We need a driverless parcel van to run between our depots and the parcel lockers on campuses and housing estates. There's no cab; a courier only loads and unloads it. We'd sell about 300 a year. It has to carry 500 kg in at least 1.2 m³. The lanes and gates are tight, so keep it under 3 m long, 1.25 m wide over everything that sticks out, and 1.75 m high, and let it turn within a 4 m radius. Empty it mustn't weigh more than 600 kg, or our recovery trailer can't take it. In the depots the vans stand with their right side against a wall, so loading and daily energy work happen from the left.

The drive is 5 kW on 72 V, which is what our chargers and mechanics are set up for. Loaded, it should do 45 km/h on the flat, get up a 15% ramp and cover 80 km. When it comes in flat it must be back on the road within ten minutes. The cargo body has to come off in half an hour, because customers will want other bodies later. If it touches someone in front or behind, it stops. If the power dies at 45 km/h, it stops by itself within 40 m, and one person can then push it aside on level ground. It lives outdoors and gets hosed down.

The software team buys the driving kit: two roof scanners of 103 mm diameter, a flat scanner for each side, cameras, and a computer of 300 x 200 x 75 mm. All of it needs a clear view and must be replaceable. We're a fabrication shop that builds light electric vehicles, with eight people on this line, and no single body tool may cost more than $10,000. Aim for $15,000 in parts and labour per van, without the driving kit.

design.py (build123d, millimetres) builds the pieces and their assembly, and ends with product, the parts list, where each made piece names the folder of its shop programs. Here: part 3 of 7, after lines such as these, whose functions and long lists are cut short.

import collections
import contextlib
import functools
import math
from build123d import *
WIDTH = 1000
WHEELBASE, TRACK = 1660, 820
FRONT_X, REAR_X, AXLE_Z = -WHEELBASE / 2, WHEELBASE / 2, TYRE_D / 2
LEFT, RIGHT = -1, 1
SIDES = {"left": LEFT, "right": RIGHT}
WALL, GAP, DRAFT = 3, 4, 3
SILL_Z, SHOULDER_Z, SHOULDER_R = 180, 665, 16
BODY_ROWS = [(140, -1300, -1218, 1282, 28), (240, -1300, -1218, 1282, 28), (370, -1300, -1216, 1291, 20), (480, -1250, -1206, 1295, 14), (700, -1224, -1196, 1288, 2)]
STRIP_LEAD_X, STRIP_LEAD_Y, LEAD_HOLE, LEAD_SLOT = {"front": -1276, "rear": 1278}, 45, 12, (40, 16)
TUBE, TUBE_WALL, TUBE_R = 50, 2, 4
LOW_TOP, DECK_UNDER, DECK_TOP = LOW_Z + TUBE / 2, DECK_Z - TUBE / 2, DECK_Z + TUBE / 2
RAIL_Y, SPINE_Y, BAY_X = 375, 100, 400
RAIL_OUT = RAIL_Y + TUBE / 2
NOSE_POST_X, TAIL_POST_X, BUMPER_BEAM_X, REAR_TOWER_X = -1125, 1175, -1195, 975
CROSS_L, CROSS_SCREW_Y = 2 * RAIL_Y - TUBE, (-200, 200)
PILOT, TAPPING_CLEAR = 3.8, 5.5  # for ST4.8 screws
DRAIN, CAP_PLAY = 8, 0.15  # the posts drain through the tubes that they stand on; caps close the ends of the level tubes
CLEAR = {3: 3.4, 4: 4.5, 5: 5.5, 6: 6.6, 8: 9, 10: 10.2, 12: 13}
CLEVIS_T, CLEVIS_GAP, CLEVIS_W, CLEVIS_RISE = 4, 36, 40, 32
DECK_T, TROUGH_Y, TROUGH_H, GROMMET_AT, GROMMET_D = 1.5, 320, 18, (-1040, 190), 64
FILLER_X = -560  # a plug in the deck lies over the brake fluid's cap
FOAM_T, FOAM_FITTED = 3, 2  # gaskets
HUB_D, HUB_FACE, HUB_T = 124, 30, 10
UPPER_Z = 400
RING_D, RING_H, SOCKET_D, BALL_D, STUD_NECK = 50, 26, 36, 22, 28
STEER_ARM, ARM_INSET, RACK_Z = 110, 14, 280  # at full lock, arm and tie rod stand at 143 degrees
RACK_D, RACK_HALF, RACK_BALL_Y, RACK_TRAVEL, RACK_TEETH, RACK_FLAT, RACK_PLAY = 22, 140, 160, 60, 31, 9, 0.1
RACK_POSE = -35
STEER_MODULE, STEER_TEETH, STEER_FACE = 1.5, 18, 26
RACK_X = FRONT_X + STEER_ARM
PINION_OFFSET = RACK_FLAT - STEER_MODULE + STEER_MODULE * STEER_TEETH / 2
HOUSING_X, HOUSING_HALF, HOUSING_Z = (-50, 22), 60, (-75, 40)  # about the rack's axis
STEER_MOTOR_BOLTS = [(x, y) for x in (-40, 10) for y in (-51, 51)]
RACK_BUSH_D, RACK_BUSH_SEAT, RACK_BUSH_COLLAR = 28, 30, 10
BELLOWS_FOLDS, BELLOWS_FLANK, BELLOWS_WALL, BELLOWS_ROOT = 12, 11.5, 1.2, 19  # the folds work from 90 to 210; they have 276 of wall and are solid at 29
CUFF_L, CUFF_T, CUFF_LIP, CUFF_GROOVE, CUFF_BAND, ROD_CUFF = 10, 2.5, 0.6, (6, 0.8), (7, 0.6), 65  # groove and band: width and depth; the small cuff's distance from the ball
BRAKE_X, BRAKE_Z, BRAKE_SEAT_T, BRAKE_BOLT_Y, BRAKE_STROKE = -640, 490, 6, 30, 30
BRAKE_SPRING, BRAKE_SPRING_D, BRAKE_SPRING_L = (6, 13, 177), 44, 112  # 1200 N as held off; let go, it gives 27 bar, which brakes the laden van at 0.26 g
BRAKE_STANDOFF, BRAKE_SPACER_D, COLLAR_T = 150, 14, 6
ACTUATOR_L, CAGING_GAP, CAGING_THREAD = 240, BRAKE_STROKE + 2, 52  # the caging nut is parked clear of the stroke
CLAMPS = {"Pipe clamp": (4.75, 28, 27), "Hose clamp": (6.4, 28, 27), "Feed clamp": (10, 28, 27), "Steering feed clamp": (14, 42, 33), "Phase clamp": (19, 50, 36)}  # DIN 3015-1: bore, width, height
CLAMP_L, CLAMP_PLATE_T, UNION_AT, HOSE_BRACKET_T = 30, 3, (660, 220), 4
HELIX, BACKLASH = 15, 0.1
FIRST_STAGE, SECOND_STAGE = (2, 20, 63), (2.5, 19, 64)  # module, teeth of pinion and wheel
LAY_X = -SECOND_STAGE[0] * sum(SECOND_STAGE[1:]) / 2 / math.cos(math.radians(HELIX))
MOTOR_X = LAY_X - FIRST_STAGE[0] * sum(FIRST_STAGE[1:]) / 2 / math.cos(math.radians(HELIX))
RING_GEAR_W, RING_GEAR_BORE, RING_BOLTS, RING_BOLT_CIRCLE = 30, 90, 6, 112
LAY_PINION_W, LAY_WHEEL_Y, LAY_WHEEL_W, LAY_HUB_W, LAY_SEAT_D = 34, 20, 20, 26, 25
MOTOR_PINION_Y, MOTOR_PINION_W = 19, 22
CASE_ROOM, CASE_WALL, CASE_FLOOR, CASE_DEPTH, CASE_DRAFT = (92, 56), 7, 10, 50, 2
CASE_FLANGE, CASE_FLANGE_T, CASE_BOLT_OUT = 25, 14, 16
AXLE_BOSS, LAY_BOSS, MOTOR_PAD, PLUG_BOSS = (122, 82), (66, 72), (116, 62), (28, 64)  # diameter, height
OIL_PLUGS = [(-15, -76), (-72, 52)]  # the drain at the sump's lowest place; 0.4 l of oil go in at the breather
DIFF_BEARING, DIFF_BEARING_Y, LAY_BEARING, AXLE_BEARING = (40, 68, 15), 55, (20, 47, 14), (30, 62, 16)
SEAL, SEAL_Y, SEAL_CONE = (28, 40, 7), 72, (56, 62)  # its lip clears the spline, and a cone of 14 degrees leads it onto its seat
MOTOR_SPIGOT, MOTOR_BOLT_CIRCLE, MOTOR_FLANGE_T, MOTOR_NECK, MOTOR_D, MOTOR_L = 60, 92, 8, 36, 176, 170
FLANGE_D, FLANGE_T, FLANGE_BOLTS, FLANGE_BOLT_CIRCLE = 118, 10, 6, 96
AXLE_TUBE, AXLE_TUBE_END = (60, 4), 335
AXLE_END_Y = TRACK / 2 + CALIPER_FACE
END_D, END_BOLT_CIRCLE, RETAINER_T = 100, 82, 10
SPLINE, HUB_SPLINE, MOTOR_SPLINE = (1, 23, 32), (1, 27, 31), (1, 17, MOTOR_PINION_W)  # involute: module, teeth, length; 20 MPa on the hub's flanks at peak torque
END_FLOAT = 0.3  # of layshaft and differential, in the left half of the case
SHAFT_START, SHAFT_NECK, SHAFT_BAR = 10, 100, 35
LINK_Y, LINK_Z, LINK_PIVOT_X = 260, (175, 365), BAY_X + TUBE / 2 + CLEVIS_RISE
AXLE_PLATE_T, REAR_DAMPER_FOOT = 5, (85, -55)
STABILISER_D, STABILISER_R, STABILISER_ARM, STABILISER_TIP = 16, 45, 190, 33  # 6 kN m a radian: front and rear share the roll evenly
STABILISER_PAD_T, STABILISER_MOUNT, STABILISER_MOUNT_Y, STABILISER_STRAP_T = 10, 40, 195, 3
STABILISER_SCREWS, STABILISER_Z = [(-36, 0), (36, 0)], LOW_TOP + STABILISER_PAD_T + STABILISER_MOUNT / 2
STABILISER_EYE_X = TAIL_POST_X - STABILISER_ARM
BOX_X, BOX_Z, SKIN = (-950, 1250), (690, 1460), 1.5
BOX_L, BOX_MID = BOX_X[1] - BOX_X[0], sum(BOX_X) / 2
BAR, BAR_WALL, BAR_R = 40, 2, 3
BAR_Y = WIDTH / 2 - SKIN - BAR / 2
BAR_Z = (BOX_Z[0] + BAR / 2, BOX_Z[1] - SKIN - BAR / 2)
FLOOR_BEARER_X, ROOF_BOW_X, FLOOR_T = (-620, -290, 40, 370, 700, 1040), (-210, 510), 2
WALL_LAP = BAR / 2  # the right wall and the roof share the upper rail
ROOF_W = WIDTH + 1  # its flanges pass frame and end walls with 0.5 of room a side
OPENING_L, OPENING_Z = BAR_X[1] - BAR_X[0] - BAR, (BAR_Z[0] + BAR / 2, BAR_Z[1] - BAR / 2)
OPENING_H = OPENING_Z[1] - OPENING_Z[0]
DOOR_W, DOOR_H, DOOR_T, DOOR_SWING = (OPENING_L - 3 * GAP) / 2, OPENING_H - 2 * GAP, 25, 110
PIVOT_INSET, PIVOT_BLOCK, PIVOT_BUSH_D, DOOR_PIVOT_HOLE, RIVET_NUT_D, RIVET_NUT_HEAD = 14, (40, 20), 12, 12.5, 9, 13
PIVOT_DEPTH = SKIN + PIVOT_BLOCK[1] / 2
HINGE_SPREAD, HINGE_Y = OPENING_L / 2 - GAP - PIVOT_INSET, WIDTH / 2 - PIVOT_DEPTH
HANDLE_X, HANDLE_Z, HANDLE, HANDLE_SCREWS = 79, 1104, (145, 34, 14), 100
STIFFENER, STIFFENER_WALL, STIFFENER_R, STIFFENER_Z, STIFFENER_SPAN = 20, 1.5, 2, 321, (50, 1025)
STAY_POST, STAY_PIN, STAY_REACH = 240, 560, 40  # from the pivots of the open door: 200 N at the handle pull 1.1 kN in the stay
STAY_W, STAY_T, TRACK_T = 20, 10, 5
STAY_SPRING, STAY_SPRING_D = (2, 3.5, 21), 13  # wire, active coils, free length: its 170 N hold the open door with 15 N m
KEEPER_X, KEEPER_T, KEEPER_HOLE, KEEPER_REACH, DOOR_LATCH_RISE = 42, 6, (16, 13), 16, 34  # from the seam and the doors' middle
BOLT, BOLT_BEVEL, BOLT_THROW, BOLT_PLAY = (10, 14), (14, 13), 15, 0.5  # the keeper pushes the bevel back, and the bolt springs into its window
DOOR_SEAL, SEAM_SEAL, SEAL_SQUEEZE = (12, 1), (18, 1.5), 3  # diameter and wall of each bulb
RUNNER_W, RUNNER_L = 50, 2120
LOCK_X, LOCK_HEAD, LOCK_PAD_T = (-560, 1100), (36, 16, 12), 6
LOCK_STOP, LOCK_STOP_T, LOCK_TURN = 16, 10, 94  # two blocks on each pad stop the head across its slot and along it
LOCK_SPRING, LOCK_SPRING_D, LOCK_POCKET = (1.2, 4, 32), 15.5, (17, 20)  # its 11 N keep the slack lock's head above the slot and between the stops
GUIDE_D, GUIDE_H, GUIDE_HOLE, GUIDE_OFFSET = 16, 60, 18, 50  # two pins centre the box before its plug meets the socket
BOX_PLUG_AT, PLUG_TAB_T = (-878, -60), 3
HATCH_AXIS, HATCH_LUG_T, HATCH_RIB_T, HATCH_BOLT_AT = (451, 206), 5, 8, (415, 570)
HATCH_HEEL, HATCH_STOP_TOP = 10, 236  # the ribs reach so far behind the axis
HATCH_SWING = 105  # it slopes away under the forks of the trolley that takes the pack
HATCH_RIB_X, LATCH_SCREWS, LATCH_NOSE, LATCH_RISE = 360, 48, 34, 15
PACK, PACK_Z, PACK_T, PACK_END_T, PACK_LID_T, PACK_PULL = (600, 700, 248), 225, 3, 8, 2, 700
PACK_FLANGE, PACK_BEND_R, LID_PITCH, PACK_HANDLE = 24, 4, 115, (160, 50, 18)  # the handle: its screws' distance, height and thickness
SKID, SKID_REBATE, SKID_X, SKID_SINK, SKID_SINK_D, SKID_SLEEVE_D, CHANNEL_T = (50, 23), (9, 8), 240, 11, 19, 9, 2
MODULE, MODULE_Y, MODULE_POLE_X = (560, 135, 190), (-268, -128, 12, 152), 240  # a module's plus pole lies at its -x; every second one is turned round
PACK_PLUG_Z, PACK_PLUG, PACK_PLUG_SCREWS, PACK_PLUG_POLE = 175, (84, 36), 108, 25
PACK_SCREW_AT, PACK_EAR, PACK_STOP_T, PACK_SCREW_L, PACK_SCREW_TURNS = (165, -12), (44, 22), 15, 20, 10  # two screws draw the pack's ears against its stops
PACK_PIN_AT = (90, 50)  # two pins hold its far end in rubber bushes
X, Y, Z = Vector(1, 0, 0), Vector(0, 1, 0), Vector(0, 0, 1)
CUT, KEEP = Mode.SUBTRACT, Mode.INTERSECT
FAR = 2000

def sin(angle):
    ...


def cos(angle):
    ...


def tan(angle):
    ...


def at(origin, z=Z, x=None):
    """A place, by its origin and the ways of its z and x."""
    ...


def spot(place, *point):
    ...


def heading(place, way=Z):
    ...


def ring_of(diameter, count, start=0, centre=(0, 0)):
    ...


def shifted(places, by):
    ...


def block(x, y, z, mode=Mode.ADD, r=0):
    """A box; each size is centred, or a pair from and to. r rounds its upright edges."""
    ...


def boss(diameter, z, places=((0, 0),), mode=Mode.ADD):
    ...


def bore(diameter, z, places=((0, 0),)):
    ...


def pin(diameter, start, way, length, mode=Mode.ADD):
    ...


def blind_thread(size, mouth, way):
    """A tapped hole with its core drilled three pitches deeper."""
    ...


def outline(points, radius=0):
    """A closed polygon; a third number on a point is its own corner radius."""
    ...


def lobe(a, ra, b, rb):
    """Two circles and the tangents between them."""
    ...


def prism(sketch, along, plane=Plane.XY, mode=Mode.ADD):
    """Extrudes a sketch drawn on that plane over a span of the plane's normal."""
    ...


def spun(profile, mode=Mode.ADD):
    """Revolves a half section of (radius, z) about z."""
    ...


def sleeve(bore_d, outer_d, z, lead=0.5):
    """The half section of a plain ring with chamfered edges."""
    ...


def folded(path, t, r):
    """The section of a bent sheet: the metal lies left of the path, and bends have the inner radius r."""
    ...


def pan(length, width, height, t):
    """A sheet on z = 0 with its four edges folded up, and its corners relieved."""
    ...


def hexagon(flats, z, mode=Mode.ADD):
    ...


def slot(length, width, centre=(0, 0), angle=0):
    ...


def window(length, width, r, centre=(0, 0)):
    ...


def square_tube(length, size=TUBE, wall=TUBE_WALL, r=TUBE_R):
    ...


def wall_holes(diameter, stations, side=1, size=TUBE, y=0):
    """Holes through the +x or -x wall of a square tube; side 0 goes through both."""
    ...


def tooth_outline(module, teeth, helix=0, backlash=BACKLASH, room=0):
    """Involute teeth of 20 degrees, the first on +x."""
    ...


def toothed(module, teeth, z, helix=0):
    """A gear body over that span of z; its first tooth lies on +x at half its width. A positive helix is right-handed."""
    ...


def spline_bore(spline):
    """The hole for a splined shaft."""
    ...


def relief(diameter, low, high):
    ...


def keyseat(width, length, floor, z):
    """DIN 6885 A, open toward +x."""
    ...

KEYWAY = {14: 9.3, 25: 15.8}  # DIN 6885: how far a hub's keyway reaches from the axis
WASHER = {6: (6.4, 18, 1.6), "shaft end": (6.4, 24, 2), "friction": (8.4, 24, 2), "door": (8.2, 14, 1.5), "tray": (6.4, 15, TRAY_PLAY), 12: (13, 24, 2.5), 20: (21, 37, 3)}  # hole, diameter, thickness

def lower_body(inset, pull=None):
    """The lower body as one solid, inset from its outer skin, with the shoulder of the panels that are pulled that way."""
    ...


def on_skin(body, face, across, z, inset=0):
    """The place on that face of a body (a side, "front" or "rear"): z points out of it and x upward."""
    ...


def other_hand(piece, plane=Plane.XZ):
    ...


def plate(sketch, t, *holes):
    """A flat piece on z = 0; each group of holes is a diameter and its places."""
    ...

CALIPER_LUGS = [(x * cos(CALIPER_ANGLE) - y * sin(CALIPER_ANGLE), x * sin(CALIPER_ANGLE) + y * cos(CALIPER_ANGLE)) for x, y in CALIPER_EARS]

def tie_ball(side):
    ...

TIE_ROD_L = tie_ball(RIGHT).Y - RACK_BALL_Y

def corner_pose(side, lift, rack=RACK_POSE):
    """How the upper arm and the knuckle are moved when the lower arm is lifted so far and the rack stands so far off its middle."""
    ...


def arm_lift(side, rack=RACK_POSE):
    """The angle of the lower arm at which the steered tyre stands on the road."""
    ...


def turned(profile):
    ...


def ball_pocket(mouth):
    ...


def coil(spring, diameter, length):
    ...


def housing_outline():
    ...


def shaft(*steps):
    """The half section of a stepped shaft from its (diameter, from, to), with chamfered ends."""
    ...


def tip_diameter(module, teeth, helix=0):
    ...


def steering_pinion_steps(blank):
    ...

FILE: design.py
STEER_KEY, LAY_KEY = (5, 25, 4, 61), (8, 22, 8.5, 33)  # width, length, radius of the seat's floor, place


def make_steering_pinion():
    with BuildPart() as pinion:
        spun(shaft(*steering_pinion_steps(20)))
        toothed(STEER_MODULE, STEER_TEETH, STEER_FACE)
        keyseat(*STEER_KEY)
    return pinion.part


RACK_PITCH = math.pi * STEER_MODULE


def make_rack():
    """Along z, with its teeth toward +x."""
    line, root = RACK_FLAT - STEER_MODULE, RACK_FLAT - 2.25 * STEER_MODULE
    half = lambda x: RACK_PITCH / 4 + BACKLASH / 2 + (x - line) * tan(20)
    with BuildPart() as rack:
        spun(shaft((RACK_D - RACK_PLAY, -RACK_HALF, RACK_HALF)))
        block((RACK_FLAT, RACK_D), RACK_D, 2 * RACK_HALF, CUT)  # the flat runs from end to end: air passes along it from one bellows to the other
        with BuildSketch(Plane.XZ):
            with GridLocations(0, RACK_PITCH, 1, RACK_TEETH):
                add(outline([(root, -half(root)), (RACK_FLAT, -half(RACK_FLAT)), (RACK_FLAT, half(RACK_FLAT)), (root, half(root))]))
        extrude(amount=RACK_D, both=True, mode=CUT)
        for end in (-1, 1):
            blind_thread(12, Z * end * RACK_HALF, -Z * end)
    return rack.part


RACK_BUSH_NOSE = RACK_HALF - RACK_TRAVEL - HOUSING_HALF  # the inner joints stop on it
BELLOWS_SEAT, TIE_ROD_D, GROOVE_SPAN = 34, 12, ((CUFF_L - CUFF_GROOVE[0]) / 2, (CUFF_L + CUFF_GROOVE[0]) / 2)
RACK_BUSH = [(RACK_D / 2, -RACK_BUSH_SEAT), (RACK_BUSH_D / 2 - 0.5, -RACK_BUSH_SEAT), (RACK_BUSH_D / 2 + 0.035, 1 - RACK_BUSH_SEAT), (RACK_BUSH_D / 2 + 0.035, 0), (BELLOWS_SEAT / 2, 0),
             (BELLOWS_SEAT / 2, RACK_BUSH_COLLAR), (15, RACK_BUSH_COLLAR + 2), (15, RACK_BUSH_NOSE), (RACK_D / 2 + 0.5, RACK_BUSH_NOSE), (RACK_D / 2, RACK_BUSH_NOSE - 0.5)]


def cuff_groove(seat, start):
    relief(seat - 2 * CUFF_GROOVE[1], *[start + z for z in GROOVE_SPAN])


def make_rack_bush():
    with BuildPart() as bush:
        spun(RACK_BUSH)
        cuff_groove(BELLOWS_SEAT, 0)
    return bush.part


def cuffs(side):
    """The places of a bellows' cuffs, on the rack bush and on the tie rod."""
    inner, outer = Vector(RACK_X, RACK_POSE + side * RACK_BALL_Y, RACK_Z), spot(corner_pose(side, arm_lift(side))[1], *tie_ball(side))
    return at((RACK_X, side * HOUSING_HALF, RACK_Z), Y * side), at(inner, outer - inner) * Pos(0, 0, ROD_CUFF)


def cuff_section(seat, start=0):
    """Its bead lies in the seat's groove, and two lips keep the clamp on it."""
    r, bead, (low, high) = seat / 2 - 0.2, seat / 2 - CUFF_GROOVE[1], GROOVE_SPAN
    bed, lip, rim = seat / 2 + CUFF_T, seat / 2 + CUFF_T + CUFF_LIP, (CUFF_L - CUFF_BAND[0]) / 2
    return [(r, start), (r, low), (bead, low + 0.5), (bead, high - 0.5), (r, high), (r, CUFF_L),
            (lip, CUFF_L), (lip, CUFF_L - rim), (bed, CUFF_L - rim), (bed, rim), (lip, rim), (lip, start)]


def bellows(side):
    """One and the same bellows, drawn at the length that it has on that side."""
    big, small = cuffs(side)
    far, flanks = big.inverse() * small, 2 * BELLOWS_FOLDS
    neck = far.position.Z - 5
    pitch = (neck - CUFF_L) / flanks
    depth, wall = math.sqrt(BELLOWS_FLANK**2 - pitch**2), BELLOWS_WALL * BELLOWS_FLANK / pitch
    inside = [(BELLOWS_ROOT + depth * (k % 2), CUFF_L + pitch * k) for k in range(flanks + 1)]
    outside = [(r + wall, z) for r, z in inside[::-1]]
    rod_cuff = far * turned(cuff_section(TIE_ROD_D, -4.5))
    with BuildPart() as boot:
        spun(cuff_section(BELLOWS_SEAT))
        spun([(BELLOWS_ROOT - 1, CUFF_L - BELLOWS_WALL), *inside, (0, neck), (0, neck + 2), (BELLOWS_ROOT, neck + 2), *outside, (BELLOWS_ROOT, CUFF_L - BELLOWS_WALL)])
        pin(TIE_ROD_D + 1, spot(far, 0, 0, -8), heading(far), 8, CUT)
        add(rod_cuff)
    return boot.part


def ear_clamp(seat):
    r = seat / 2 + CUFF_T - 0.3  # closed, it squeezes the cuff
    with BuildPart() as clamp:
        boss(2 * (r + CUFF_BAND[1]), CUFF_BAND[0])
        block((0, r + 4), 6, CUFF_BAND[0], r=1)
        bore(2 * r, FAR)
    return clamp.part


def make_bellows_clamp():
    return ear_clamp(BELLOWS_SEAT)


def make_bellows_clip():
    return ear_clamp(TIE_ROD_D)


def make_left_bellows():
    return bellows(LEFT)


def make_right_bellows():
    return bellows(RIGHT)


def make_inner_joint():
    back = RACK_HALF - RACK_BALL_Y
    with BuildPart() as joint:
        spun([(0, back - 18), (6, back - 18), (6, back), (BELLOWS_SEAT / 2, back), (BELLOWS_SEAT / 2, 4), (13, 8), (0, 8)])
        ball_pocket(8)
        spun([(0, 2), (8, 2), (12, 8), (0, 8)], CUT)
    return joint.part


TIE_END_L = 55


def make_tie_rod():
    with BuildPart() as rod:
        Sphere(BALL_D / 2)
        spun([(0, 0), (5.5, 0), (5.5, 18), (TIE_ROD_D / 2, 20), (TIE_ROD_D / 2, TIE_ROD_L - 28), (0, TIE_ROD_L - 28)])
        cuff_groove(TIE_ROD_D, ROD_CUFF)
        hexagon(13, (ROD_CUFF + CUFF_L + 3, ROD_CUFF + CUFF_L + 14))
    return rod.part

def make_tie_rod_end():
    """The stud leaves along z, the rod along x."""
    with BuildPart() as end:
        spun([(0, -16), (11, -16), (16.5, -11), (16.5, 16), (0, 16)])
        pin(18, (0, 0, 0), X, TIE_END_L)
        pin(12, X * 22, X, TIE_END_L, CUT)
        ball_pocket(16)
    return end.part


def make_steering_motor():
    """It stands on the housing; the origin lies over the rack's axis."""
    pinion = [(-PINION_OFFSET, 0)]
    with BuildPart() as motor:
        prism(housing_outline(), (0, 8))
        boss(78, (0, 52), pinion)
        pin(28, (15, 27, 30), -X, 85)
        pin(76, (-64, 27, 36), -X, 125)
        block((-185, -70), (-62, -5), (8, 56), r=6)  # driver
        bore(30.1, (1.9, 42.1), pinion)
        bore(26, (0, 2), pinion)
        bore(CLEAR[6], FAR, STEER_MOTOR_BOLTS)
        draw_sockets("Steering motor")
    return motor.part


def make_steering_output():
    with BuildPart() as hub:
        boss(30, (2, 42))
        bore(14, FAR)
        block((0, KEYWAY[14]), STEER_KEY[0], FAR, CUT)
    return hub.part


UPPER_TOP = UPPER_Z + TUBE / 2
BRAKE_BOLTS = [(k * BRAKE_BOLT_Y, 0) for k in (-1, 1)]
SPRING_PILOT_R, ROD_END, COLLAR_END = BRAKE_SPRING_D / 2 - BRAKE_SPRING[0] - 0.5, BRAKE_SPRING_L - COLLAR_T, BRAKE_STANDOFF + BRAKE_SEAT_T + 10
SPRING_COLLAR = [(0, ROD_END), (SPRING_PILOT_R - 1, ROD_END), (SPRING_PILOT_R, ROD_END + 1), (SPRING_PILOT_R, BRAKE_SPRING_L), (BRAKE_SPRING_D / 2, BRAKE_SPRING_L),
                 (BRAKE_SPRING_D / 2, BRAKE_SPRING_L + COLLAR_T), (8, BRAKE_SPRING_L + COLLAR_T), (8, COLLAR_END), (4, COLLAR_END), (4, COLLAR_END + 12), (3, COLLAR_END + 13), (0, COLLAR_END + 13)]
COLLAR_RELIEF = (6.2, COLLAR_END, COLLAR_END + 3)
REAR_PORTS = [at((side * 22, 0, 120), X * side) for side in SIDES.values()]  # M10 x 1


def make_brake_seat():
    rise = BRAKE_Z - UPPER_TOP
    with BuildPart() as seat:
        prism(folded([(0, rise + 40), (0, 0), (30, 0)], BRAKE_SEAT_T, BRAKE_SEAT_T), 90, Plane.XZ)
        block((22, 85), 2 * SPINE_Y - 10, (0, BRAKE_SEAT_T), r=5)
        pin(24, (0, 0, rise), X, BRAKE_SEAT_T, CUT)
        for y, _ in BRAKE_BOLTS:
            pin(CLEAR[8], (0, y, rise), X, BRAKE_SEAT_T, CUT)
    return seat.part


def make_brake_actuator():
    with BuildPart() as cylinder:
        block(80, 64, (-140, 0), r=8)
        block(60, 60, (-ACTUATOR_L, -140), r=6)
        boss(2 * SPRING_PILOT_R, (0, COLLAR_T))
        bore(16.1, (-100, COLLAR_T))
        bore(CLEAR[10], FAR)
        bore(8, (-20, 0), BRAKE_BOLTS)
        draw_sockets("Brake actuator")
    return cylinder.part


def make_brake_pushrod():
    """Its threaded tail stands out of the cylinder's back and carries the caging nut."""
    return turned(shaft((10, -ACTUATOR_L - CAGING_THREAD, -100), (16, -100, ROD_END), (8, ROD_END, ROD_END + 14)))


def make_spring_collar():
    """It links pushrod and master piston, and the brake spring bears on it."""
    with BuildPart() as collar:
        spun(SPRING_COLLAR)
        relief(*COLLAR_RELIEF)
        blind_thread(8, (0, 0, ROD_END), Z)
    return collar.part


def make_brake_spring():
    return coil(BRAKE_SPRING, BRAKE_SPRING_D, BRAKE_SPRING_L)


def make_brake_spacer():
    with BuildPart() as tube:
        boss(BRAKE_SPACER_D, (0, BRAKE_STANDOFF))
        bore(CLEAR[8], FAR)
    return tube.part


def make_master_cylinder():
    with BuildPart() as cylinder:
        prism(slot(82, 40), (0, 10))
        boss(36, (0, 140))
        block(16, (10, 40), (30, 110))
        block(50, (36, 84), (24, 124), r=10)  # reservoir
        pin(36, (0, 84, FILLER_X - BRAKE_X - BRAKE_SEAT_T), Y, 16)  # its cap
        for port in REAR_PORTS:
            pin(18, port.position, -heading(port), 10)
            pin(10, port.position, -heading(port), 10, CUT)
        bore(19.05, (0, 100 + BRAKE_STROKE))
        bore(CLEAR[8], (0, 10), BRAKE_BOLTS)
        draw_sockets("Master cylinder")
    return cylinder.part


def make_master_piston():
    with BuildPart() as piston:
        spun(shaft((19, 10, 100)))
        bore(8, (10, 25))
    return piston.part


def make_reducing_valve():
    with BuildPart() as valve:
        boss(10, (-9, 0))
        hexagon(17, (0, 26))
        draw_sockets("Reducing valve")
    return valve.part


def make_brake_union():
    with BuildPart() as union:
        boss(10, (-18, 0))
        hexagon(17, (0, 8))
        boss(14, (0, 14))
    return union.part


def make_hose_bracket():
    """It reaches in from a deck rail; the origin lies in the union's hole."""
    root = CROSS_L / 2 - UNION_AT[1]
    return plate(outline([(-16, -16, 8), (root, -16), (root, 16), (-16, 16, 8)]), HOSE_BRACKET_T, (10.5, [(0, 0)]))


def make_clamp(name):
    """A split plastic block on its weld plate, which lies on z = 0; the line passes along x."""
    hole, width, height = CLAMPS[name]
    with BuildPart() as clamp:
        block(CLAMP_L, width, (0, CLAMP_PLATE_T))
        block(CLAMP_L - 4, width, (CLAMP_PLATE_T, CLAMP_PLATE_T + height), r=3)
        bore(7, (height, FAR), [(0, k * (width / 2 - 5)) for k in (-1, 1)])  # its two screws
        pin(hole, (-CLAMP_L, 0, CLAMP_PLATE_T + height / 2), X, 2 * CLAMP_L, CUT)
    return clamp.part


# ---------------------------------------------------------------- rear axle; z runs along the axle
def case_outline(grow):
    return lobe((0, 0), CASE_ROOM[0] + grow, (MOTOR_X, 0), CASE_ROOM[1] + grow)


def round_case(*stations):
    """Points on the flange, each by its share of the way from axle to motor and its angle; the twin across x comes with it."""
    points = [(share * MOTOR_X + (r := CASE_ROOM[0] + share * (CASE_ROOM[1] - CASE_ROOM[0]) + CASE_BOLT_OUT) * cos(angle), r * sin(angle)) for share, angle in stations]
    return [(x, k * y) for x, y in points for k in (-1, 1)]


CASE_SIDE = 90 + math.degrees(math.asin((CASE_ROOM[1] - CASE_ROOM[0]) / MOTOR_X))
CASE_BOLTS, CASE_DOWELS = round_case((0, 22), (0, 66), (0.1, CASE_SIDE), (0.55, CASE_SIDE), (1, CASE_SIDE), (1, 154)), round_case((0.32, CASE_SIDE))
FLANGE_HOLES, END_HOLES = ring_of(FLANGE_BOLT_CIRCLE, FLANGE_BOLTS, 30), ring_of(END_BOLT_CIRCLE, 4)
MOTOR_HOLES, RING_HOLES = ring_of(MOTOR_BOLT_CIRCLE, 4, 45, (MOTOR_X, 0)), ring_of(RING_BOLT_CIRCLE, RING_BOLTS)


def case_room(under=5):
    with BuildPart() as room:
        extrude(Plane.XY.offset(-under) * case_outline(under * tan(CASE_DRAFT)), amount=CASE_DEPTH + under, dir=Z, taper=CASE_DRAFT)
        fillet(room.faces().sort_by(Axis.Z)[-1].edges(), 3)
    return room.part


def case_casting(side, stock=0):
    """One half of the gear case, with its joint face on z = 0."""
    floor = CASE_DEPTH + CASE_FLOOR
    bosses = [((0, 0), AXLE_BOSS, stock), ((LAY_X, 0), LAY_BOSS, 0)]
    bosses += [((MOTOR_X, 0), MOTOR_PAD, stock)] if side == RIGHT else [(place, PLUG_BOSS, stock) for place in OIL_PLUGS]
    with BuildPart() as case:
        extrude(case_outline(CASE_WALL), amount=floor, dir=Z, taper=CASE_DRAFT)
        fillet(case.faces().sort_by(Axis.Z)[-1].edges(), CASE_WALL)
        extrude(Plane.XY.offset(-stock) * case_outline(CASE_FLANGE + stock * tan(CASE_DRAFT)), amount=CASE_FLANGE_T + stock, dir=Z, taper=CASE_DRAFT)
        for (x, y), (diameter, top), more in bosses:
            height = top + more - CASE_DEPTH
            add(Solid.make_cone(diameter / 2, diameter / 2 - height * tan(CASE_DRAFT), height, Plane((x, y, CASE_DEPTH))))
        fillet(case.faces().filter_by(Plane.XY).filter_by_position(Axis.Z, CASE_FLANGE_T - 1, CASE_FLANGE_T + 1)[0].inner_wires()[0].edges(), 2)
        add(case_room(), mode=CUT)
    return case.part


def case_seats(side):
    """Diameter, floor and x of the bearing seats."""
    play = END_FLOAT * (side == LEFT)
    return [(DIFF_BEARING[1], DIFF_BEARING_Y + DIFF_BEARING[2] + play, 0), (LAY_BEARING[1], CASE_DEPTH + LAY_BEARING[2] + play, LAY_X)]


SEAT_SHOULDER, SEAL_SHOULDER, DOWEL = 4, 3, (8, 16)
DOWEL_SLOT = (10, DOWEL[0] + 0.04)


def dowel_slot():
    """One dowel places the left half. The other clocks it, in this slot, which points at the first."""
    return slot(*DOWEL_SLOT, CASE_DOWELS[1], 90)


def gear_case(side):
    with BuildPart() as case:
        add(case_casting(side))
        for diameter, floor, x in case_seats(side):
            bore(diameter, (0, floor), [(x, 0)])
            bore(diameter - 2 * SEAT_SHOULDER, (0, floor + 0.5), [(x, 0)])
        bore(SEAL[1] - 2 * SEAL_SHOULDER, FAR)
        bore(SEAL[1], (SEAL_Y, FAR))
        for x, y in FLANGE_HOLES:
            blind_thread(8, (x, y, AXLE_BOSS[1]), -Z)
        bore(DOWEL[0], FAR, CASE_DOWELS)
        bore(8 if side == RIGHT else CLEAR[8], FAR, CASE_BOLTS)
        if side == RIGHT:
            bore(MOTOR_PAD[0], (MOTOR_PAD[1], FAR), [(MOTOR_X, 0)])
            bore(MOTOR_SPIGOT, FAR, [(MOTOR_X, 0)])
            bore(8, FAR, MOTOR_HOLES)
        else:
            bore(12, FAR, OIL_PLUGS)
            prism(dowel_slot(), FAR, mode=CUT)
    return case.part


def make_left_gear_case():
    return gear_case(LEFT)


def make_right_gear_case():
    return gear_case(RIGHT)


def make_dowel():
    return turned(shaft((DOWEL[0], 0, DOWEL[1])))


def make_drain_plug():
    with BuildPart() as plug:
        boss(12, (-12, 0))
        boss(18, (0, 4))
        hexagon(6, (-2, 4), CUT)
    return plug.part


def make_breather():
    with BuildPart() as plug:
        boss(12, (-12, 0))
        hexagon(17, (0, 6))
        boss(14, (6, 16))
    return plug.part


def make_motor_pinion():
    with BuildPart() as pinion:
        toothed(*FIRST_STAGE[:2], (0, MOTOR_PINION_W), -HELIX)
        prism(spline_bore(MOTOR_SPLINE), FAR, mode=CUT)
    return pinion.part


LAY_HUB_D = 44


def make_lay_wheel():
    with BuildPart() as wheel:
        toothed(FIRST_STAGE[0], FIRST_STAGE[2], (0, LAY_WHEEL_W), HELIX)
        boss(LAY_HUB_D, (LAY_WHEEL_W, LAY_HUB_W))
        bore(LAY_SEAT_D, FAR)
        block((0, KEYWAY[LAY_SEAT_D]), LAY_KEY[0], FAR, CUT)  # DIN 6885
    return wheel.part


def layshaft_steps(blank):
    end, half, hub = CASE_DEPTH + LAY_BEARING[2], LAY_PINION_W / 2, LAY_WHEEL_Y + LAY_HUB_W
    return [(20.01, -end, -CASE_DEPTH), (28, -CASE_DEPTH, -half), (blank, -half, half), (34, half, LAY_WHEEL_Y), (LAY_SEAT_D + 0.03, LAY_WHEEL_Y, hub - 0.2), (20.01, hub - 0.2, end)]


def make_layshaft():
    with BuildPart() as layshaft:
        spun(shaft(*layshaft_steps(30)))
        toothed(*SECOND_STAGE[:2], LAY_PINION_W, HELIX)
        keyseat(*LAY_KEY)
    return layshaft.part


LAY_SPACER = sleeve(20.2, 28, (0, CASE_DEPTH - LAY_WHEEL_Y - LAY_HUB_W), 0.3)


def make_lay_spacer():
    return turned(LAY_SPACER)


def make_ring_gear():
    with BuildPart() as gear:
        toothed(SECOND_STAGE[0], SECOND_STAGE[2], RING_GEAR_W, -HELIX)
        bore(RING_GEAR_BORE, FAR)
        for x, y in RING_HOLES:
            blind_thread(8, (x, y, -RING_GEAR_W / 2), Z)
    return gear.part


def make_differential():
    face, end = -RING_GEAR_W / 2, DIFF_BEARING_Y + DIFF_BEARING[2]
    with BuildPart() as case:
        outside = [(20, -end), (20, -DIFF_BEARING_Y), (24, -DIFF_BEARING_Y), (24, -48), (44, -36), (44, face - 10), (66, face - 10), (66, face), (RING_GEAR_BORE / 2 - 0.01, face),
                   (RING_GEAR_BORE / 2 - 0.01, 18), (30, 19), (24, 48), (24, DIFF_BEARING_Y), (20, DIFF_BEARING_Y), (20, end)]
        inside = [(SEAL[0] / 2 + 0.5, end), (SEAL[0] / 2 + 0.5, 42.05), (18.05, 42.05), (18.05, 14.05), (36, 14.05)]
        spun(outside + inside + [(r, -z) for r, z in inside[::-1]])
        block(76, 30, 11.9)  # the planets on their pin
        bore(CLEAR[8], FAR, RING_HOLES)
    return case.part


def make_side_gear():
    with BuildPart() as gear:
        spun([(0, 6), (24, 6), (33, 12), (33, 14), (18, 14), (18, 42), (0, 42)])
        prism(tooth_outline(*SPLINE[:2], backlash=0, room=0.15), FAR, mode=CUT)
    return gear.part


BEARING_BACK, SHAFT_SHOULDER, SHAFT_END = AXLE_END_Y - AXLE_BEARING[2], TRACK / 2 + HUB_FACE - 0.5, TRACK / 2 + 46
HUB_SPLINE_START, SPLINE_D = SHAFT_SHOULDER - HUB_SPLINE[2], tip_diameter(*SPLINE[:2])


def half_shaft_steps(blank, hub_blank):
    """Bearing and hub are pressed on one seat, ground to k5; the nut clamps both against the shoulder."""
    spline = SHAFT_START + SPLINE[2]
    return [(blank, SHAFT_START, spline), (SPLINE_D, spline, SEAL_CONE[0]), (SEAL[0], SEAL_CONE[1], SHAFT_NECK), (SHAFT_BAR, SHAFT_NECK, BEARING_BACK),
            (30.01, BEARING_BACK, HUB_SPLINE_START - 10), (hub_blank, HUB_SPLINE_START - 10, SHAFT_SHOULDER), (20, SHAFT_SHOULDER, SHAFT_END)]


HALF_SHAFT_RELIEFS = [(20.4, SHAFT_START + SPLINE[2], SHAFT_START + SPLINE[2] + 12), (24.4, HUB_SPLINE_START - 10, HUB_SPLINE_START), (17.6, SHAFT_SHOULDER, SHAFT_SHOULDER + 3)]  # for hob and thread


def make_half_shaft():
    with BuildPart() as half:
        spun(shaft(*half_shaft_steps(18, 24.4)))
        for groove in HALF_SHAFT_RELIEFS:
            relief(*groove)
        toothed(*SPLINE[:2], (SHAFT_START, SHAFT_START + SPLINE[2]))
        spun([(SPLINE_D / 2 - 1, SHAFT_START), (SPLINE_D / 2 + 1, SHAFT_START), (SPLINE_D / 2 + 1, SHAFT_START + 2)], CUT)
        toothed(*HUB_SPLINE[:2], (HUB_SPLINE_START, SHAFT_SHOULDER))
    return half.part


def make_shaft_seal():
    r0, r1, w = SEAL[0] / 2 - 0.3, SEAL[1] / 2 + 0.12, SEAL[2]  # DIN 3760: lip and rim are tight
    return turned([(r0, 1.5), (r0 + 2, 0.5), (r0 + 2.5, w - 2), (r1 - 2, w - 2), (r1 - 2, 0), (r1, 0), (r1, w), (r0 + 1, w)])


TUBE_BORE = AXLE_TUBE[0] - 2 * AXLE_TUBE[1] - 0.4  # spigots that centre the axle tube for welding
SHAFT_GUIDE_R = SEAL[0] / 2 + 0.5  # the flange's funnel centres the half shaft ahead of the seal
AXLE_FLANGE = [(SHAFT_GUIDE_R, -2.5), (SEAL[1] / 2 - 0.5, -2.5), (SEAL[1] / 2 - 0.03, -2), (SEAL[1] / 2 - 0.03, 0), (FLANGE_D / 2, 0), (FLANGE_D / 2, FLANGE_T), (TUBE_BORE / 2, FLANGE_T),
               (TUBE_BORE / 2, FLANGE_T + 4), (TUBE_BORE / 2 - 1, FLANGE_T + 5), (SHAFT_GUIDE_R + 8, FLANGE_T + 5), (SHAFT_GUIDE_R, FLANGE_T - 3)]
END_L = AXLE_END_Y - AXLE_TUBE_END
AXLE_END = [(22, -5), (TUBE_BORE / 2 - 1, -5), (TUBE_BORE / 2, -4), (TUBE_BORE / 2, 0), (35, 0), (35, END_L - 16), (END_D / 2, END_L - 16), (END_D / 2, END_L), (AXLE_BEARING[1] / 2 + 0.5, END_L),
            (AXLE_BEARING[1] / 2, END_L - 0.5), (AXLE_BEARING[1] / 2, END_L - AXLE_BEARING[2]), (22, END_L - AXLE_BEARING[2])]


def make_axle_flange():
    with BuildPart() as flange:
        spun(AXLE_FLANGE)
        bore(CLEAR[8], FAR, FLANGE_HOLES)
    return flange.part


AXLE_TUBE_L = AXLE_TUBE_END - AXLE_BOSS[1] - FLANGE_T


def make_axle_tube():
    with BuildPart() as tube:
        boss(AXLE_TUBE[0], (0, AXLE_TUBE_L))
        bore(AXLE_TUBE[0] - 2 * AXLE_TUBE[1], FAR)
    return tube.part


def make_axle_end():
    with BuildPart() as end:
        spun(AXLE_END)
        bore(8, FAR, END_HOLES)
    return end.part


def make_bearing_retainer():
    """It also carries the caliper."""
    with BuildSketch() as sketch:
        Circle(END_D / 2 + 4)
        for lug in CALIPER_LUGS:
            add(lobe((0, 0), 40, lug, 12))
    return plate(sketch.sketch, RETAINER_T, (54, [(0, 0)]), (CLEAR[8], END_HOLES), (10, CALIPER_LUGS))


AXLE_PLATE_HOLES = [*[(0, z - AXLE_Z) for z in LINK_Z], REAR_DAMPER_FOOT]


def make_axle_plate():
    """Its tail carries the ring for the stabiliser bar."""
    tail, under = STABILISER_EYE_X + RING_H / 2 - REAR_X, STABILISER_Z - AXLE_Z + math.sqrt(RING_D**2 - CLEVIS_GAP**2) / 2
    with BuildSketch() as sketch:
        Circle(46)
        add(outline([(0, under), (tail, under), (tail, 0, 10), (0, 0)]))
        for hole in AXLE_PLATE_HOLES:
            add(lobe((0, 0), 42, hole, 19))
    return plate(sketch.sketch, AXLE_PLATE_T, (AXLE_TUBE[0] + 0.3, [(0, 0)]), (CLEAR[10] + 0.2, AXLE_PLATE_HOLES))


ROD_ARM_START, ROD_ARM_END = 18, REAR_TOWER_X - REAR_X + 30


def make_rod_arm():
    with BuildPart() as arm:
        square_tube(ROD_ARM_END - ROD_ARM_START)
        pin(AXLE_TUBE[0], (0, -TUBE, -ROD_ARM_START), Y, 2 * TUBE, CUT)
        wall_holes(DRAIN, [(ROD_ARM_END - ROD_ARM_START) / 2])
    return arm.part


def make_stabiliser_bar():
    """Its middle lies along y, and its arms point forward."""
    reach = STABILISER_ARM + STABILISER_TIP
    with BuildPart() as bar:
        with BuildLine() as path:
            FilletPolyline((-reach, -LINK_Y), (0, -LINK_Y), (0, LINK_Y), (-reach, LINK_Y), radius=STABILISER_R)
        with BuildSketch(Plane(origin=(-reach, -LINK_Y, 0), z_dir=X)):
            Circle(STABILISER_D / 2)
        sweep(path=path.wire())
    return bar.part


def make_stabiliser_pad():
    return plate(window(100, STABILISER_MOUNT, 5), STABILISER_PAD_T, (8, STABILISER_SCREWS))


def stabiliser_arch(width):
    return slot(STABILISER_MOUNT + width, width, angle=90) & outline([(-width, 0), (width, 0), (width, FAR), (-width, FAR)])


def make_stabiliser_mount():
    with BuildPart() as mount:
        prism(stabiliser_arch(STABILISER_MOUNT + 1), STABILISER_MOUNT - 4, Plane.XZ)  # its strap squeezes it
        pin(STABILISER_D - 0.5, (0, -STABILISER_MOUNT, STABILISER_MOUNT / 2), Y, 2 * STABILISER_MOUNT, CUT)
    return mount.part


def make_stabiliser_strap():
    with BuildPart() as strap:
        block(96, 30, (0, STABILISER_STRAP_T), r=6)
        prism(stabiliser_arch(STABILISER_MOUNT + 2 * STABILISER_STRAP_T), 30, Plane.XZ)
        prism(stabiliser_arch(STABILISER_MOUNT), FAR, Plane.XZ, CUT)
        bore(CLEAR[8], FAR, STABILISER_SCREWS)
    return strap.part


def make_stabiliser_bush():
    """The bar's arm slides and tilts in its waisted bore."""
    waist, seat, half = STABILISER_D / 2, SOCKET_D / 2 + 0.4, RING_H / 2
    upper = [(seat, half), (seat + 2, half), (seat + 1, half + 3), (waist + 3, half + 3), (waist, 5)]
    return turned(upper + [(r, -z) for r, z in upper[::-1]])


def make_traction_motor():
    """z as for the gear case; the origin lies on the motor's axis."""
    face = MOTOR_PAD[1]
    with BuildPart() as motor:
        spun([(12.55, face - 4), (MOTOR_SPIGOT / 2 - 0.02, face - 4), (MOTOR_SPIGOT / 2 - 0.02, face), (56, face), (56, face + MOTOR_FLANGE_T),
              (34, face + MOTOR_FLANGE_T), (34, face + MOTOR_NECK), (MOTOR_D / 2 - 8, face + MOTOR_NECK),
              (MOTOR_D / 2 - 8, face + MOTOR_L - 8), (50, face + MOTOR_L), (0, face + MOTOR_L), (0, face + 160), (12.55, face + 160), (12.55, face + 140.1), (45.5, face + 140.1), (45.5, face + 39.9), (12.55, face + 39.9)])
        with Locations((0, 0, face + 98)):
            with PolarLocations(MOTOR_D / 2 - 5, 24):
                Box(10, 4, 120)
        block(110, (-112, -70), (face + 40, face + 130), r=5)
        block((-18, 55), (-146, -112), (face + 62, face + 128), r=5)  # sealed terminal box
        bore(CLEAR[8], (face, face + MOTOR_FLANGE_T), ring_of(MOTOR_BOLT_CIRCLE, 4, 45))
        draw_sockets("Traction motor")
    return motor.part


def make_traction_rotor():
    face, shoulder = MOTOR_PAD[1], MOTOR_PINION_Y + MOTOR_PINION_W
    with BuildPart() as rotor:
        spun(shaft((14, MOTOR_PINION_Y + 0.3, shoulder), (25, shoulder, face + 40), (90, face + 40, face + 140), (25, face + 140, face + 158)))
        toothed(*MOTOR_SPLINE[:2], (MOTOR_PINION_Y + 0.3, shoulder))
        bore(6, (0, MOTOR_PINION_Y + 18))
    return rotor.part


# ---------------------------------------------------------------- box
DOOR_Z = sum(OPENING_Z) / 2
DOOR_MID = DOOR_W / 2 - PIVOT_INSET  # from the pivots to the middle of the leaf
PIVOT_OFF_BAR = HINGE_Y - BAR_Y
BEARER_L = 2 * BAR_Y - BAR
RUNNER_H = BOX_Z[0] - DECK_TOP - DECK_T


def box_bar(length):
    with BuildPart() as bar:
        square_tube(length, BAR, BAR_WALL, BAR_R)
    return bar.part


def make_box_post():
    return box_bar(BAR_Z[1] - BAR_Z[0] + BAR - BAR_R)


def make_box_rail():
    return box_bar(OPENING_L)


def make_wall_post():
    return box_bar(OPENING_H)


def make_box_bearer():
    return box_bar(BEARER_L)


def make_door_sill():
    """x points up, y out of the box."""
    with BuildPart() as bar:
        add(box_bar(OPENING_L))
        wall_holes(RIVET_NUT_D, [OPENING_L / 2 + k * HINGE_SPREAD for k in (-1, 1)], 1, BAR, PIVOT_OFF_BAR)
    return bar.part


def make_door_header():
    with BuildPart() as bar:
        add(box_bar(OPENING_L))
        wall_holes(RIVET_NUT_D, [OPENING_L / 2 + k * HINGE_SPREAD for k in (-1, 1)], -1, BAR, PIVOT_OFF_BAR)
    return bar.part


def make_mullion():
    """It stands behind the doors' seam and carries their latches."""
    with BuildPart() as bar:
        add(make_box_post())
        wall_holes(PILOT, [DOOR_Z - BOX_Z[0] + k * DOOR_LATCH_RISE + j * LATCH_SCREWS / 2 for k in (-1, 1) for j in (-1, 1)], 1, BAR)
    return bar.part


def make_roof():
    half, drop = ROOF_W / 2, -BAR - SKIN
    with BuildPart() as roof:
        prism(folded([(half, drop + WALL_LAP), (half, 0), (-half, 0), (-half, drop)], SKIN, BAR_R), BOX_L, Plane.YZ)
    return roof.part


def make_end_wall():
    height = BOX_Z[1] - BOX_Z[0] - SKIN
    return plate(window(WIDTH - 2 * SKIN, height, BAR_R, (0, height / 2)), SKIN)


def make_side_wall():
    height = OPENING_Z[1] + WALL_LAP - BOX_Z[0] - 0.5
    return plate(window(BOX_L, height, 1, (0, height / 2)), SKIN)


def make_box_floor():
    sketch = window(BOX_L - 2 * SKIN - 2, BEARER_L - 2, 3) - window(BAR + 4, 2 * BAR + 4, BAR_R, (0, -BEARER_L / 2))
    return plate(sketch, FLOOR_T, (LEAD_HOLE, shifted([BOX_PLUG_AT], (-BOX_MID, 0))))


RUNNER = [(-RUNNER_W, 0), (0, 0), (RUNNER_H - 2, RUNNER_H - 2), (RUNNER_H - 2, RUNNER_H), (-RUNNER_W, RUNNER_H)]
RUNNER_VOID = [(2.5 - RUNNER_W, 2.5), (-1, 2.5), (RUNNER_H - 6, RUNNER_H - 2.5), (2.5 - RUNNER_W, RUNNER_H - 2.5)]


def make_runner():
    with BuildPart() as runner:
        prism(outline(RUNNER) - outline(RUNNER_VOID), RUNNER_L)
    return runner.part


def make_lock_pad():
    """It fills the corner between a bearer and a sill; its slot lies along x."""
    back, out, end = LOCK_X[0] - FLOOR_BEARER_X[0] - BAR / 2, BEARER_L / 2 - RAIL_Y, GUIDE_OFFSET + 22
    sketch = outline([(-back, -32), (end, -32, 8), (end, out), (-back, out, 4)]) - slot(LOCK_HEAD[0] + 2, LOCK_HEAD[1] + 2)
    return plate(sketch, LOCK_PAD_T, (GUIDE_HOLE, [(GUIDE_OFFSET, 0)]))


def make_lock_stop():
    return plate(outline([(0, 0), (LOCK_STOP, 0, 2), (LOCK_STOP, LOCK_STOP, 6), (0, LOCK_STOP, 2)]), LOCK_STOP_T)


GUIDE_PIN = [(0, 0), (GUIDE_D / 2, 0), (GUIDE_D / 2, GUIDE_H - 14), (2, GUIDE_H), (0, GUIDE_H)]


def make_guide_pin():
    return turned(GUIDE_PIN)


LOCK_PAD_Z = BOX_Z[0] + BAR_R
LOCK_SEAT_H = LOCK_PAD_Z - DECK_TOP
LOCK_SPRING_Z, LOCK_SPRING_L = LOCK_SEAT_H - LOCK_POCKET[1], LOCK_POCKET[1] + LOCK_PAD_T
LOCK_SEAT = [(CLEAR[12] / 2 + 1, 0), (15, 0), (16, 1), (16, LOCK_SEAT_H - 1), (15, LOCK_SEAT_H), (LOCK_POCKET[0] / 2 + 0.5, LOCK_SEAT_H), (LOCK_POCKET[0] / 2, LOCK_SEAT_H - 0.5),
             (LOCK_POCKET[0] / 2, LOCK_SPRING_Z), (CLEAR[12] / 2, LOCK_SPRING_Z), (CLEAR[12] / 2, 1)]
LOCK_L, LOCK_THREAD, LOCK_TANG = 114, 40, (7, 8)  # the tang: across its flats, and its length
BOX_LOCK = [(0, -LOCK_L), (5, -LOCK_L), (6, 1 - LOCK_L), (6, 0), (LOCK_HEAD[0] / 2 - 2, 0), (LOCK_HEAD[0] / 2 - 2, LOCK_HEAD[2] / 2), (LOCK_HEAD[0] / 2 - 8, LOCK_HEAD[2]), (0, LOCK_HEAD[2])]


def make_lock_seat():
    return turned(LOCK_SEAT)


def make_box_lock():
    """A screw with an oblong head, which a spring keeps above the pad. Tightening its nut turns the head across the slot, against the stops; slackening turns it back.
    The tang under the nut lies as the head does, and shows it."""
    with BuildPart() as lock:
        spun(BOX_LOCK)
        block(LOCK_HEAD[1], FAR, FAR, KEEP)
        for k in (-1, 1):
            block((k * LOCK_TANG[0] / 2, k * FAR), FAR, (-FAR, LOCK_TANG[1] - LOCK_L), CUT)
    return lock.part


def make_lock_spring():
    return coil(LOCK_SPRING, LOCK_SPRING_D, LOCK_SPRING_L)


HANDLE_HOLES = [(HINGE_SPREAD - HANDLE_X - DOOR_MID, DOOR_Z - HANDLE_Z + k * HANDLE_SCREWS / 2) for k in (-1, 1)]


def make_front_door():
    """Its face lies on z = 0; x points away from the pivots and y down."""
    with BuildPart() as door:
        pan(DOOR_W, DOOR_H, DOOR_T, SKIN)  # its corners are welded shut and dressed, which is not drawn
        pin(DOOR_PIVOT_HOLE, (-DOOR_MID, -DOOR_H, PIVOT_DEPTH), Y, 2 * DOOR_H, CUT)
        bore(CLEAR[5], FAR, HANDLE_HOLES)
    return door.part


def make_rear_door():
    return other_hand(make_front_door())


def make_handle():
    length, width, height = HANDLE
    with BuildPart() as handle:
        prism(slot(length, width, angle=90), (0, height))
        fillet(handle.faces().sort_by(Axis.Z)[-1].edges(), 4)
        for k in (-1, 1):
            block((k * 6, k * width), 80, (2, height - 4), CUT)  # finger room
        bore(5, (0, height - 2), [(0, k * HANDLE_SCREWS / 2) for k in (-1, 1)])
    return handle.part


def make_door_stiffener():
    with BuildPart() as bar:
        square_tube(STIFFENER_SPAN[1] - STIFFENER_SPAN[0], STIFFENER, STIFFENER_WALL, STIFFENER_R)
    return bar.part


PIVOT_BLOCK_HEEL = 10


def make_pivot_block():
    length, size = PIVOT_BLOCK
    with BuildPart() as pivot:
        prism(window(size, size, STIFFENER_R), (-PIVOT_BLOCK_HEEL, length - PIVOT_BLOCK_HEEL), Plane.YZ)
        bore(PIVOT_BUSH_D, FAR)
    return pivot.part


PIVOT_FLANGE_T = 1  # a door has 3 mm of play in height; the shim under it is chosen to centre it
PIVOT_BUSH = [(4.05, 0), (8, 0), (8, PIVOT_FLANGE_T), (PIVOT_BUSH_D / 2 + 0.04, PIVOT_FLANGE_T), (PIVOT_BUSH_D / 2 + 0.04, 21), (PIVOT_BUSH_D / 2 - 0.4, 22), (4.05, 22)]


def make_pivot_bush():
    return turned(PIVOT_BUSH)


STIFFENER_FACE = SKIN + STIFFENER - PIVOT_DEPTH  # inward from the pivots


def make_door_upright():
    with BuildPart() as bar:
        square_tube(2 * STIFFENER_Z - STIFFENER, STIFFENER, STIFFENER_WALL, STIFFENER_R)
    return bar.part


MULLION_BACK = BAR - BEARER_L / 2


KEEPER_SHIFT = BOLT[1] / 2 + BOLT_PLAY - KEEPER_HOLE[1] / 2  # of the window, toward the bolt's flat side


def make_keeper():
    root, half = SKIN - WIDTH / 2 - MULLION_BACK - LATCH_RISE, KEEPER_HOLE[0]
    return plate(outline([(-half, root), (half, root), (half, KEEPER_REACH, 8), (-half, KEEPER_REACH, 8)]) - window(*KEEPER_HOLE, 1, (0, KEEPER_SHIFT)), KEEPER_T)


def make_stay_anchor():
    with BuildPart() as anchor:
        prism(window(STIFFENER, STIFFENER, STIFFENER_R), (0, 46))
        blind_thread(6, (0, 0, 0), Z)
    return anchor.part

STAY_L = math.dist((STAY_POST, STAY_REACH), tuple(Vector(STAY_PIN, STAY_REACH).rotate(Axis.Z, -DOOR_SWING))[:2])
SHORT_SHOULDER, ANCHOR_SHOULDER, LONG_SHOULDER = 6, 12, 25
STAY_SPRING_L = LONG_SHOULDER - TRACK_T - 2 * WASHER["friction"][2]
TRACK_Z = STIFFENER_Z - STIFFENER / 2 + STIFFENER_R  # undersides, from the door's middle
STAY_Z = TRACK_Z + TRACK_T + WASHER["friction"][2]


def make_door_stay():
    return plate(slot(STAY_L + STAY_W, STAY_W, (STAY_L / 2, 0)), STAY_T, (8.2, [(0, 0)]), (6, [(STAY_L, 0)]))


def make_stay_track():
    """The stay's pin meets the slot's end at the origin when the door is wide open."""
    run, root = STAY_POST + STAY_L - STAY_PIN + 2, STIFFENER_FACE - STAY_REACH
    return plate(outline([(-20, root), (run + 20, root), (run + 20, 14, 8), (-20, 14, 8)]) - slot(run + 8.2, 8.2, (run / 2, 0)), TRACK_T)


def make_stay_spring():
    return coil(STAY_SPRING, STAY_SPRING_D, STAY_SPRING_L)


JAMB_SEAL_L = OPENING_H - 2 * DOOR_SEAL[0]


def bulb_section(bulb, centre, foot):
    with BuildSketch() as sketch:
        add(outline(foot))
        with Locations(centre):
            Circle(bulb[0] / 2)
            Circle(bulb[0] / 2 - bulb[1], mode=CUT)
    return sketch.sketch


def seal_section():
    """x runs off the frame, y into the box."""
    r = DOOR_SEAL[0] / 2
    return bulb_section(DOOR_SEAL, (r, r), [(0, r - 2), (2, r - 2), (2, 3 * r), (0, 3 * r)])


def seam_seal_section():
    """y runs from the mullion to the doors."""
    middle = (WIDTH - BEARER_L) / 2 - DOOR_T + SEAL_SQUEEZE + 0.5 - SEAM_SEAL[0] / 2
    return bulb_section(SEAM_SEAL, (0, middle), [(-10, 0), (10, 0), (10, 2), (4.5, 2), (4.5, 4), (-4.5, 4), (-4.5, 2), (-10, 2)])


def make_long_seal():
    return plate(seal_section(), OPENING_L)


def make_jamb_seal():
    return plate(seal_section(), JAMB_SEAL_L)


def make_seam_seal():
    return plate(seam_seal_section(), JAMB_SEAL_L)


LATCH_HOLES = [(0, k * LATCH_SCREWS / 2) for k in (-1, 1)]


def make_latch():
    """It is screwed down on z = 0. A spring shoots its bolt along x; its motor turns one way only, and holds the bolt drawn while it is fed."""
    with BuildPart() as case:
        block((-18, LATCH_NOSE), 28, (0, 2 * LATCH_RISE - 2), r=2)
        block(20, LATCH_SCREWS + 14, (0, 1.5), r=3)
        with Locations((FAR / 2 - 8, 0, LATCH_RISE)):
            Box(FAR, BOLT[0] + 0.1, BOLT[1] + 0.1, mode=CUT)
        bore(TAPPING_CLEAR, FAR, LATCH_HOLES)
        draw_sockets("Latch")
    return case.part


def make_latch_bolt():
    """Its bevel looks along z; it is turned over in its case to meet the keeper from the other side."""
    (width, height), heel, tip = BOLT, BOLT_THROW - 8, LATCH_NOSE + BOLT_THROW + 3
    with BuildPart() as bolt:
        prism(outline([(heel, -height / 2), (tip, -height / 2), (tip, height / 2 - BOLT_BEVEL[1]), (tip - BOLT_BEVEL[0], height / 2), (heel, height / 2)]), width, Plane.XZ)
    return bolt.part


# ---------------------------------------------------------------- hatch and battery
def skin_inside(z):
    """y of the hatch's inner face."""
    return on_skin(lower_body, RIGHT, 0, z, WALL).position.Y


def make_hatch_rib():
    foot, (y, z), back = SILL_Z + 2, HATCH_BOLT_AT, HATCH_AXIS[0] - HATCH_HEEL
    edge = [(skin_inside(height), height) for height in (foot, *[row[0] for row in BODY_ROWS[1:4]], 630)]
    sketch = outline([*edge, (back + 24, 630, 5), (y - KEEPER_REACH, z + 18, 8), (y - KEEPER_REACH, z - 18, 8), (back + 10, z - 60, 30), (back, HATCH_STOP_TOP), (back, foot, 2)])
    return plate(sketch - window(*KEEPER_HOLE[::-1], 1, (y - KEEPER_SHIFT, z)), HATCH_RIB_T, (6, [HATCH_AXIS]))


def make_hatch_lug():
    (y, z), root = HATCH_AXIS, RAIL_Y - 15
    sketch = outline([(root, LOW_TOP), (RAIL_OUT + 8, LOW_TOP), (y - 12, z - 10), (y + 10, z - 10, 9), (y + 10, z + 12, 9), (y - 16, HATCH_STOP_TOP, 6), (root, HATCH_STOP_TOP, 10)])
    return plate(sketch, HATCH_LUG_T, (8.2, [HATCH_AXIS]))


def make_hatch_stop():
    """The tail of the lowered hatch's rib bears under its nose."""
    root, (y, z) = RAIL_Y + 10, HATCH_AXIS
    throat, nose = [(y - tail * sin(HATCH_SWING) - HATCH_HEEL * cos(HATCH_SWING), z - tail * cos(HATCH_SWING) + HATCH_HEEL * sin(HATCH_SWING)) for tail in (30, 15)]
    return plate(outline([(root, LOW_TOP), (RAIL_OUT - 2, LOW_TOP), (RAIL_OUT - 2, throat[1], 4), throat, nose, (nose[0], HATCH_STOP_TOP, 4), (root, HATCH_STOP_TOP, 4)]), HATCH_RIB_T)


def make_pack_rail():
    """Its lip holds the skid down."""
    wall, top = SKID[0] / 2 + 1 + CHANNEL_T, SKID[1] - SKID_REBATE[1] + 1.5 + 2 * CHANNEL_T
    with BuildPart() as rail:
        prism(folded([(-SKID[0] / 2, 0), (wall, 0), (wall, top), (SKID[0] / 2 - SKID_REBATE[0] + 2, top)], CHANNEL_T, CHANNEL_T), 2 * RAIL_OUT - 10, Plane.XZ)
    return rail.part


SKID_R, SKID_LEAD = 3, (6, 24)  # its nose tapers, to find the rail


def skid_lead(k):
    """The slanted edge on one side of the nose."""
    return (k * (SKID[0] / 2 + 1), PACK[1] / 2 - SKID_LEAD[1]), (k * (SKID[0] / 2 - SKID_LEAD[0]), PACK[1] / 2 + 1)


def make_skid():
    """It hangs under z = 0."""
    with BuildPart() as skid:
        prism(window(*SKID, SKID_R, (0, -SKID[1] / 2)), PACK[1], Plane.XZ)
        for k in (-1, 1):
            block((k * (SKID[0] / 2 - SKID_REBATE[0]), k * SKID[0]), FAR, (-SKID_REBATE[1], 0), CUT)
            prism(outline([*skid_lead(k), (k * SKID[0], PACK[1] / 2 + 1)]), FAR, mode=CUT)
        bore(SKID_SLEEVE_D, FAR, [(0, y) for y in MODULE_Y])
        bore(SKID_SINK_D, (-SKID[1], SKID_SINK - SKID[1]), [(0, y) for y in MODULE_Y])
    return skid.part


def make_skid_sleeve():
    return turned(sleeve(CLEAR[6], SKID_SLEEVE_D + 0.06, (SKID_SINK - SKID[1], 0), 0.2))


PACK_WALL_H, PACK_INSIDE = PACK[2] - PACK_LID_T - FOAM_FITTED, PACK[1] / 2 - PACK_END_T
LID_SCREW_X = [k * LID_PITCH for k in range(-2, 3)]
FLANGE_SCREWS = [(k * (PACK[0] / 2 + PACK_FLANGE - 9), j * (PACK_INSIDE - 12) / 3) for k in (-1, 1) for j in range(-3, 4)]
LID_SCREWS = [(x, k * (PACK[1] - PACK_END_T) / 2) for x in LID_SCREW_X for k in (-1, 1)] + FLANGE_SCREWS
PLUG_HOLES = [(k * PACK_PLUG_SCREWS / 2, 0) for k in (-1, 1)]
PACK_HANDLE_HOLES = [(k * PACK_HANDLE[0] / 2, 150) for k in (-1, 1)]
PACK_SCREWS, PACK_PINS = ([(k * x, z) for k in (-1, 1)] for x, z in (PACK_SCREW_AT, PACK_PIN_AT))
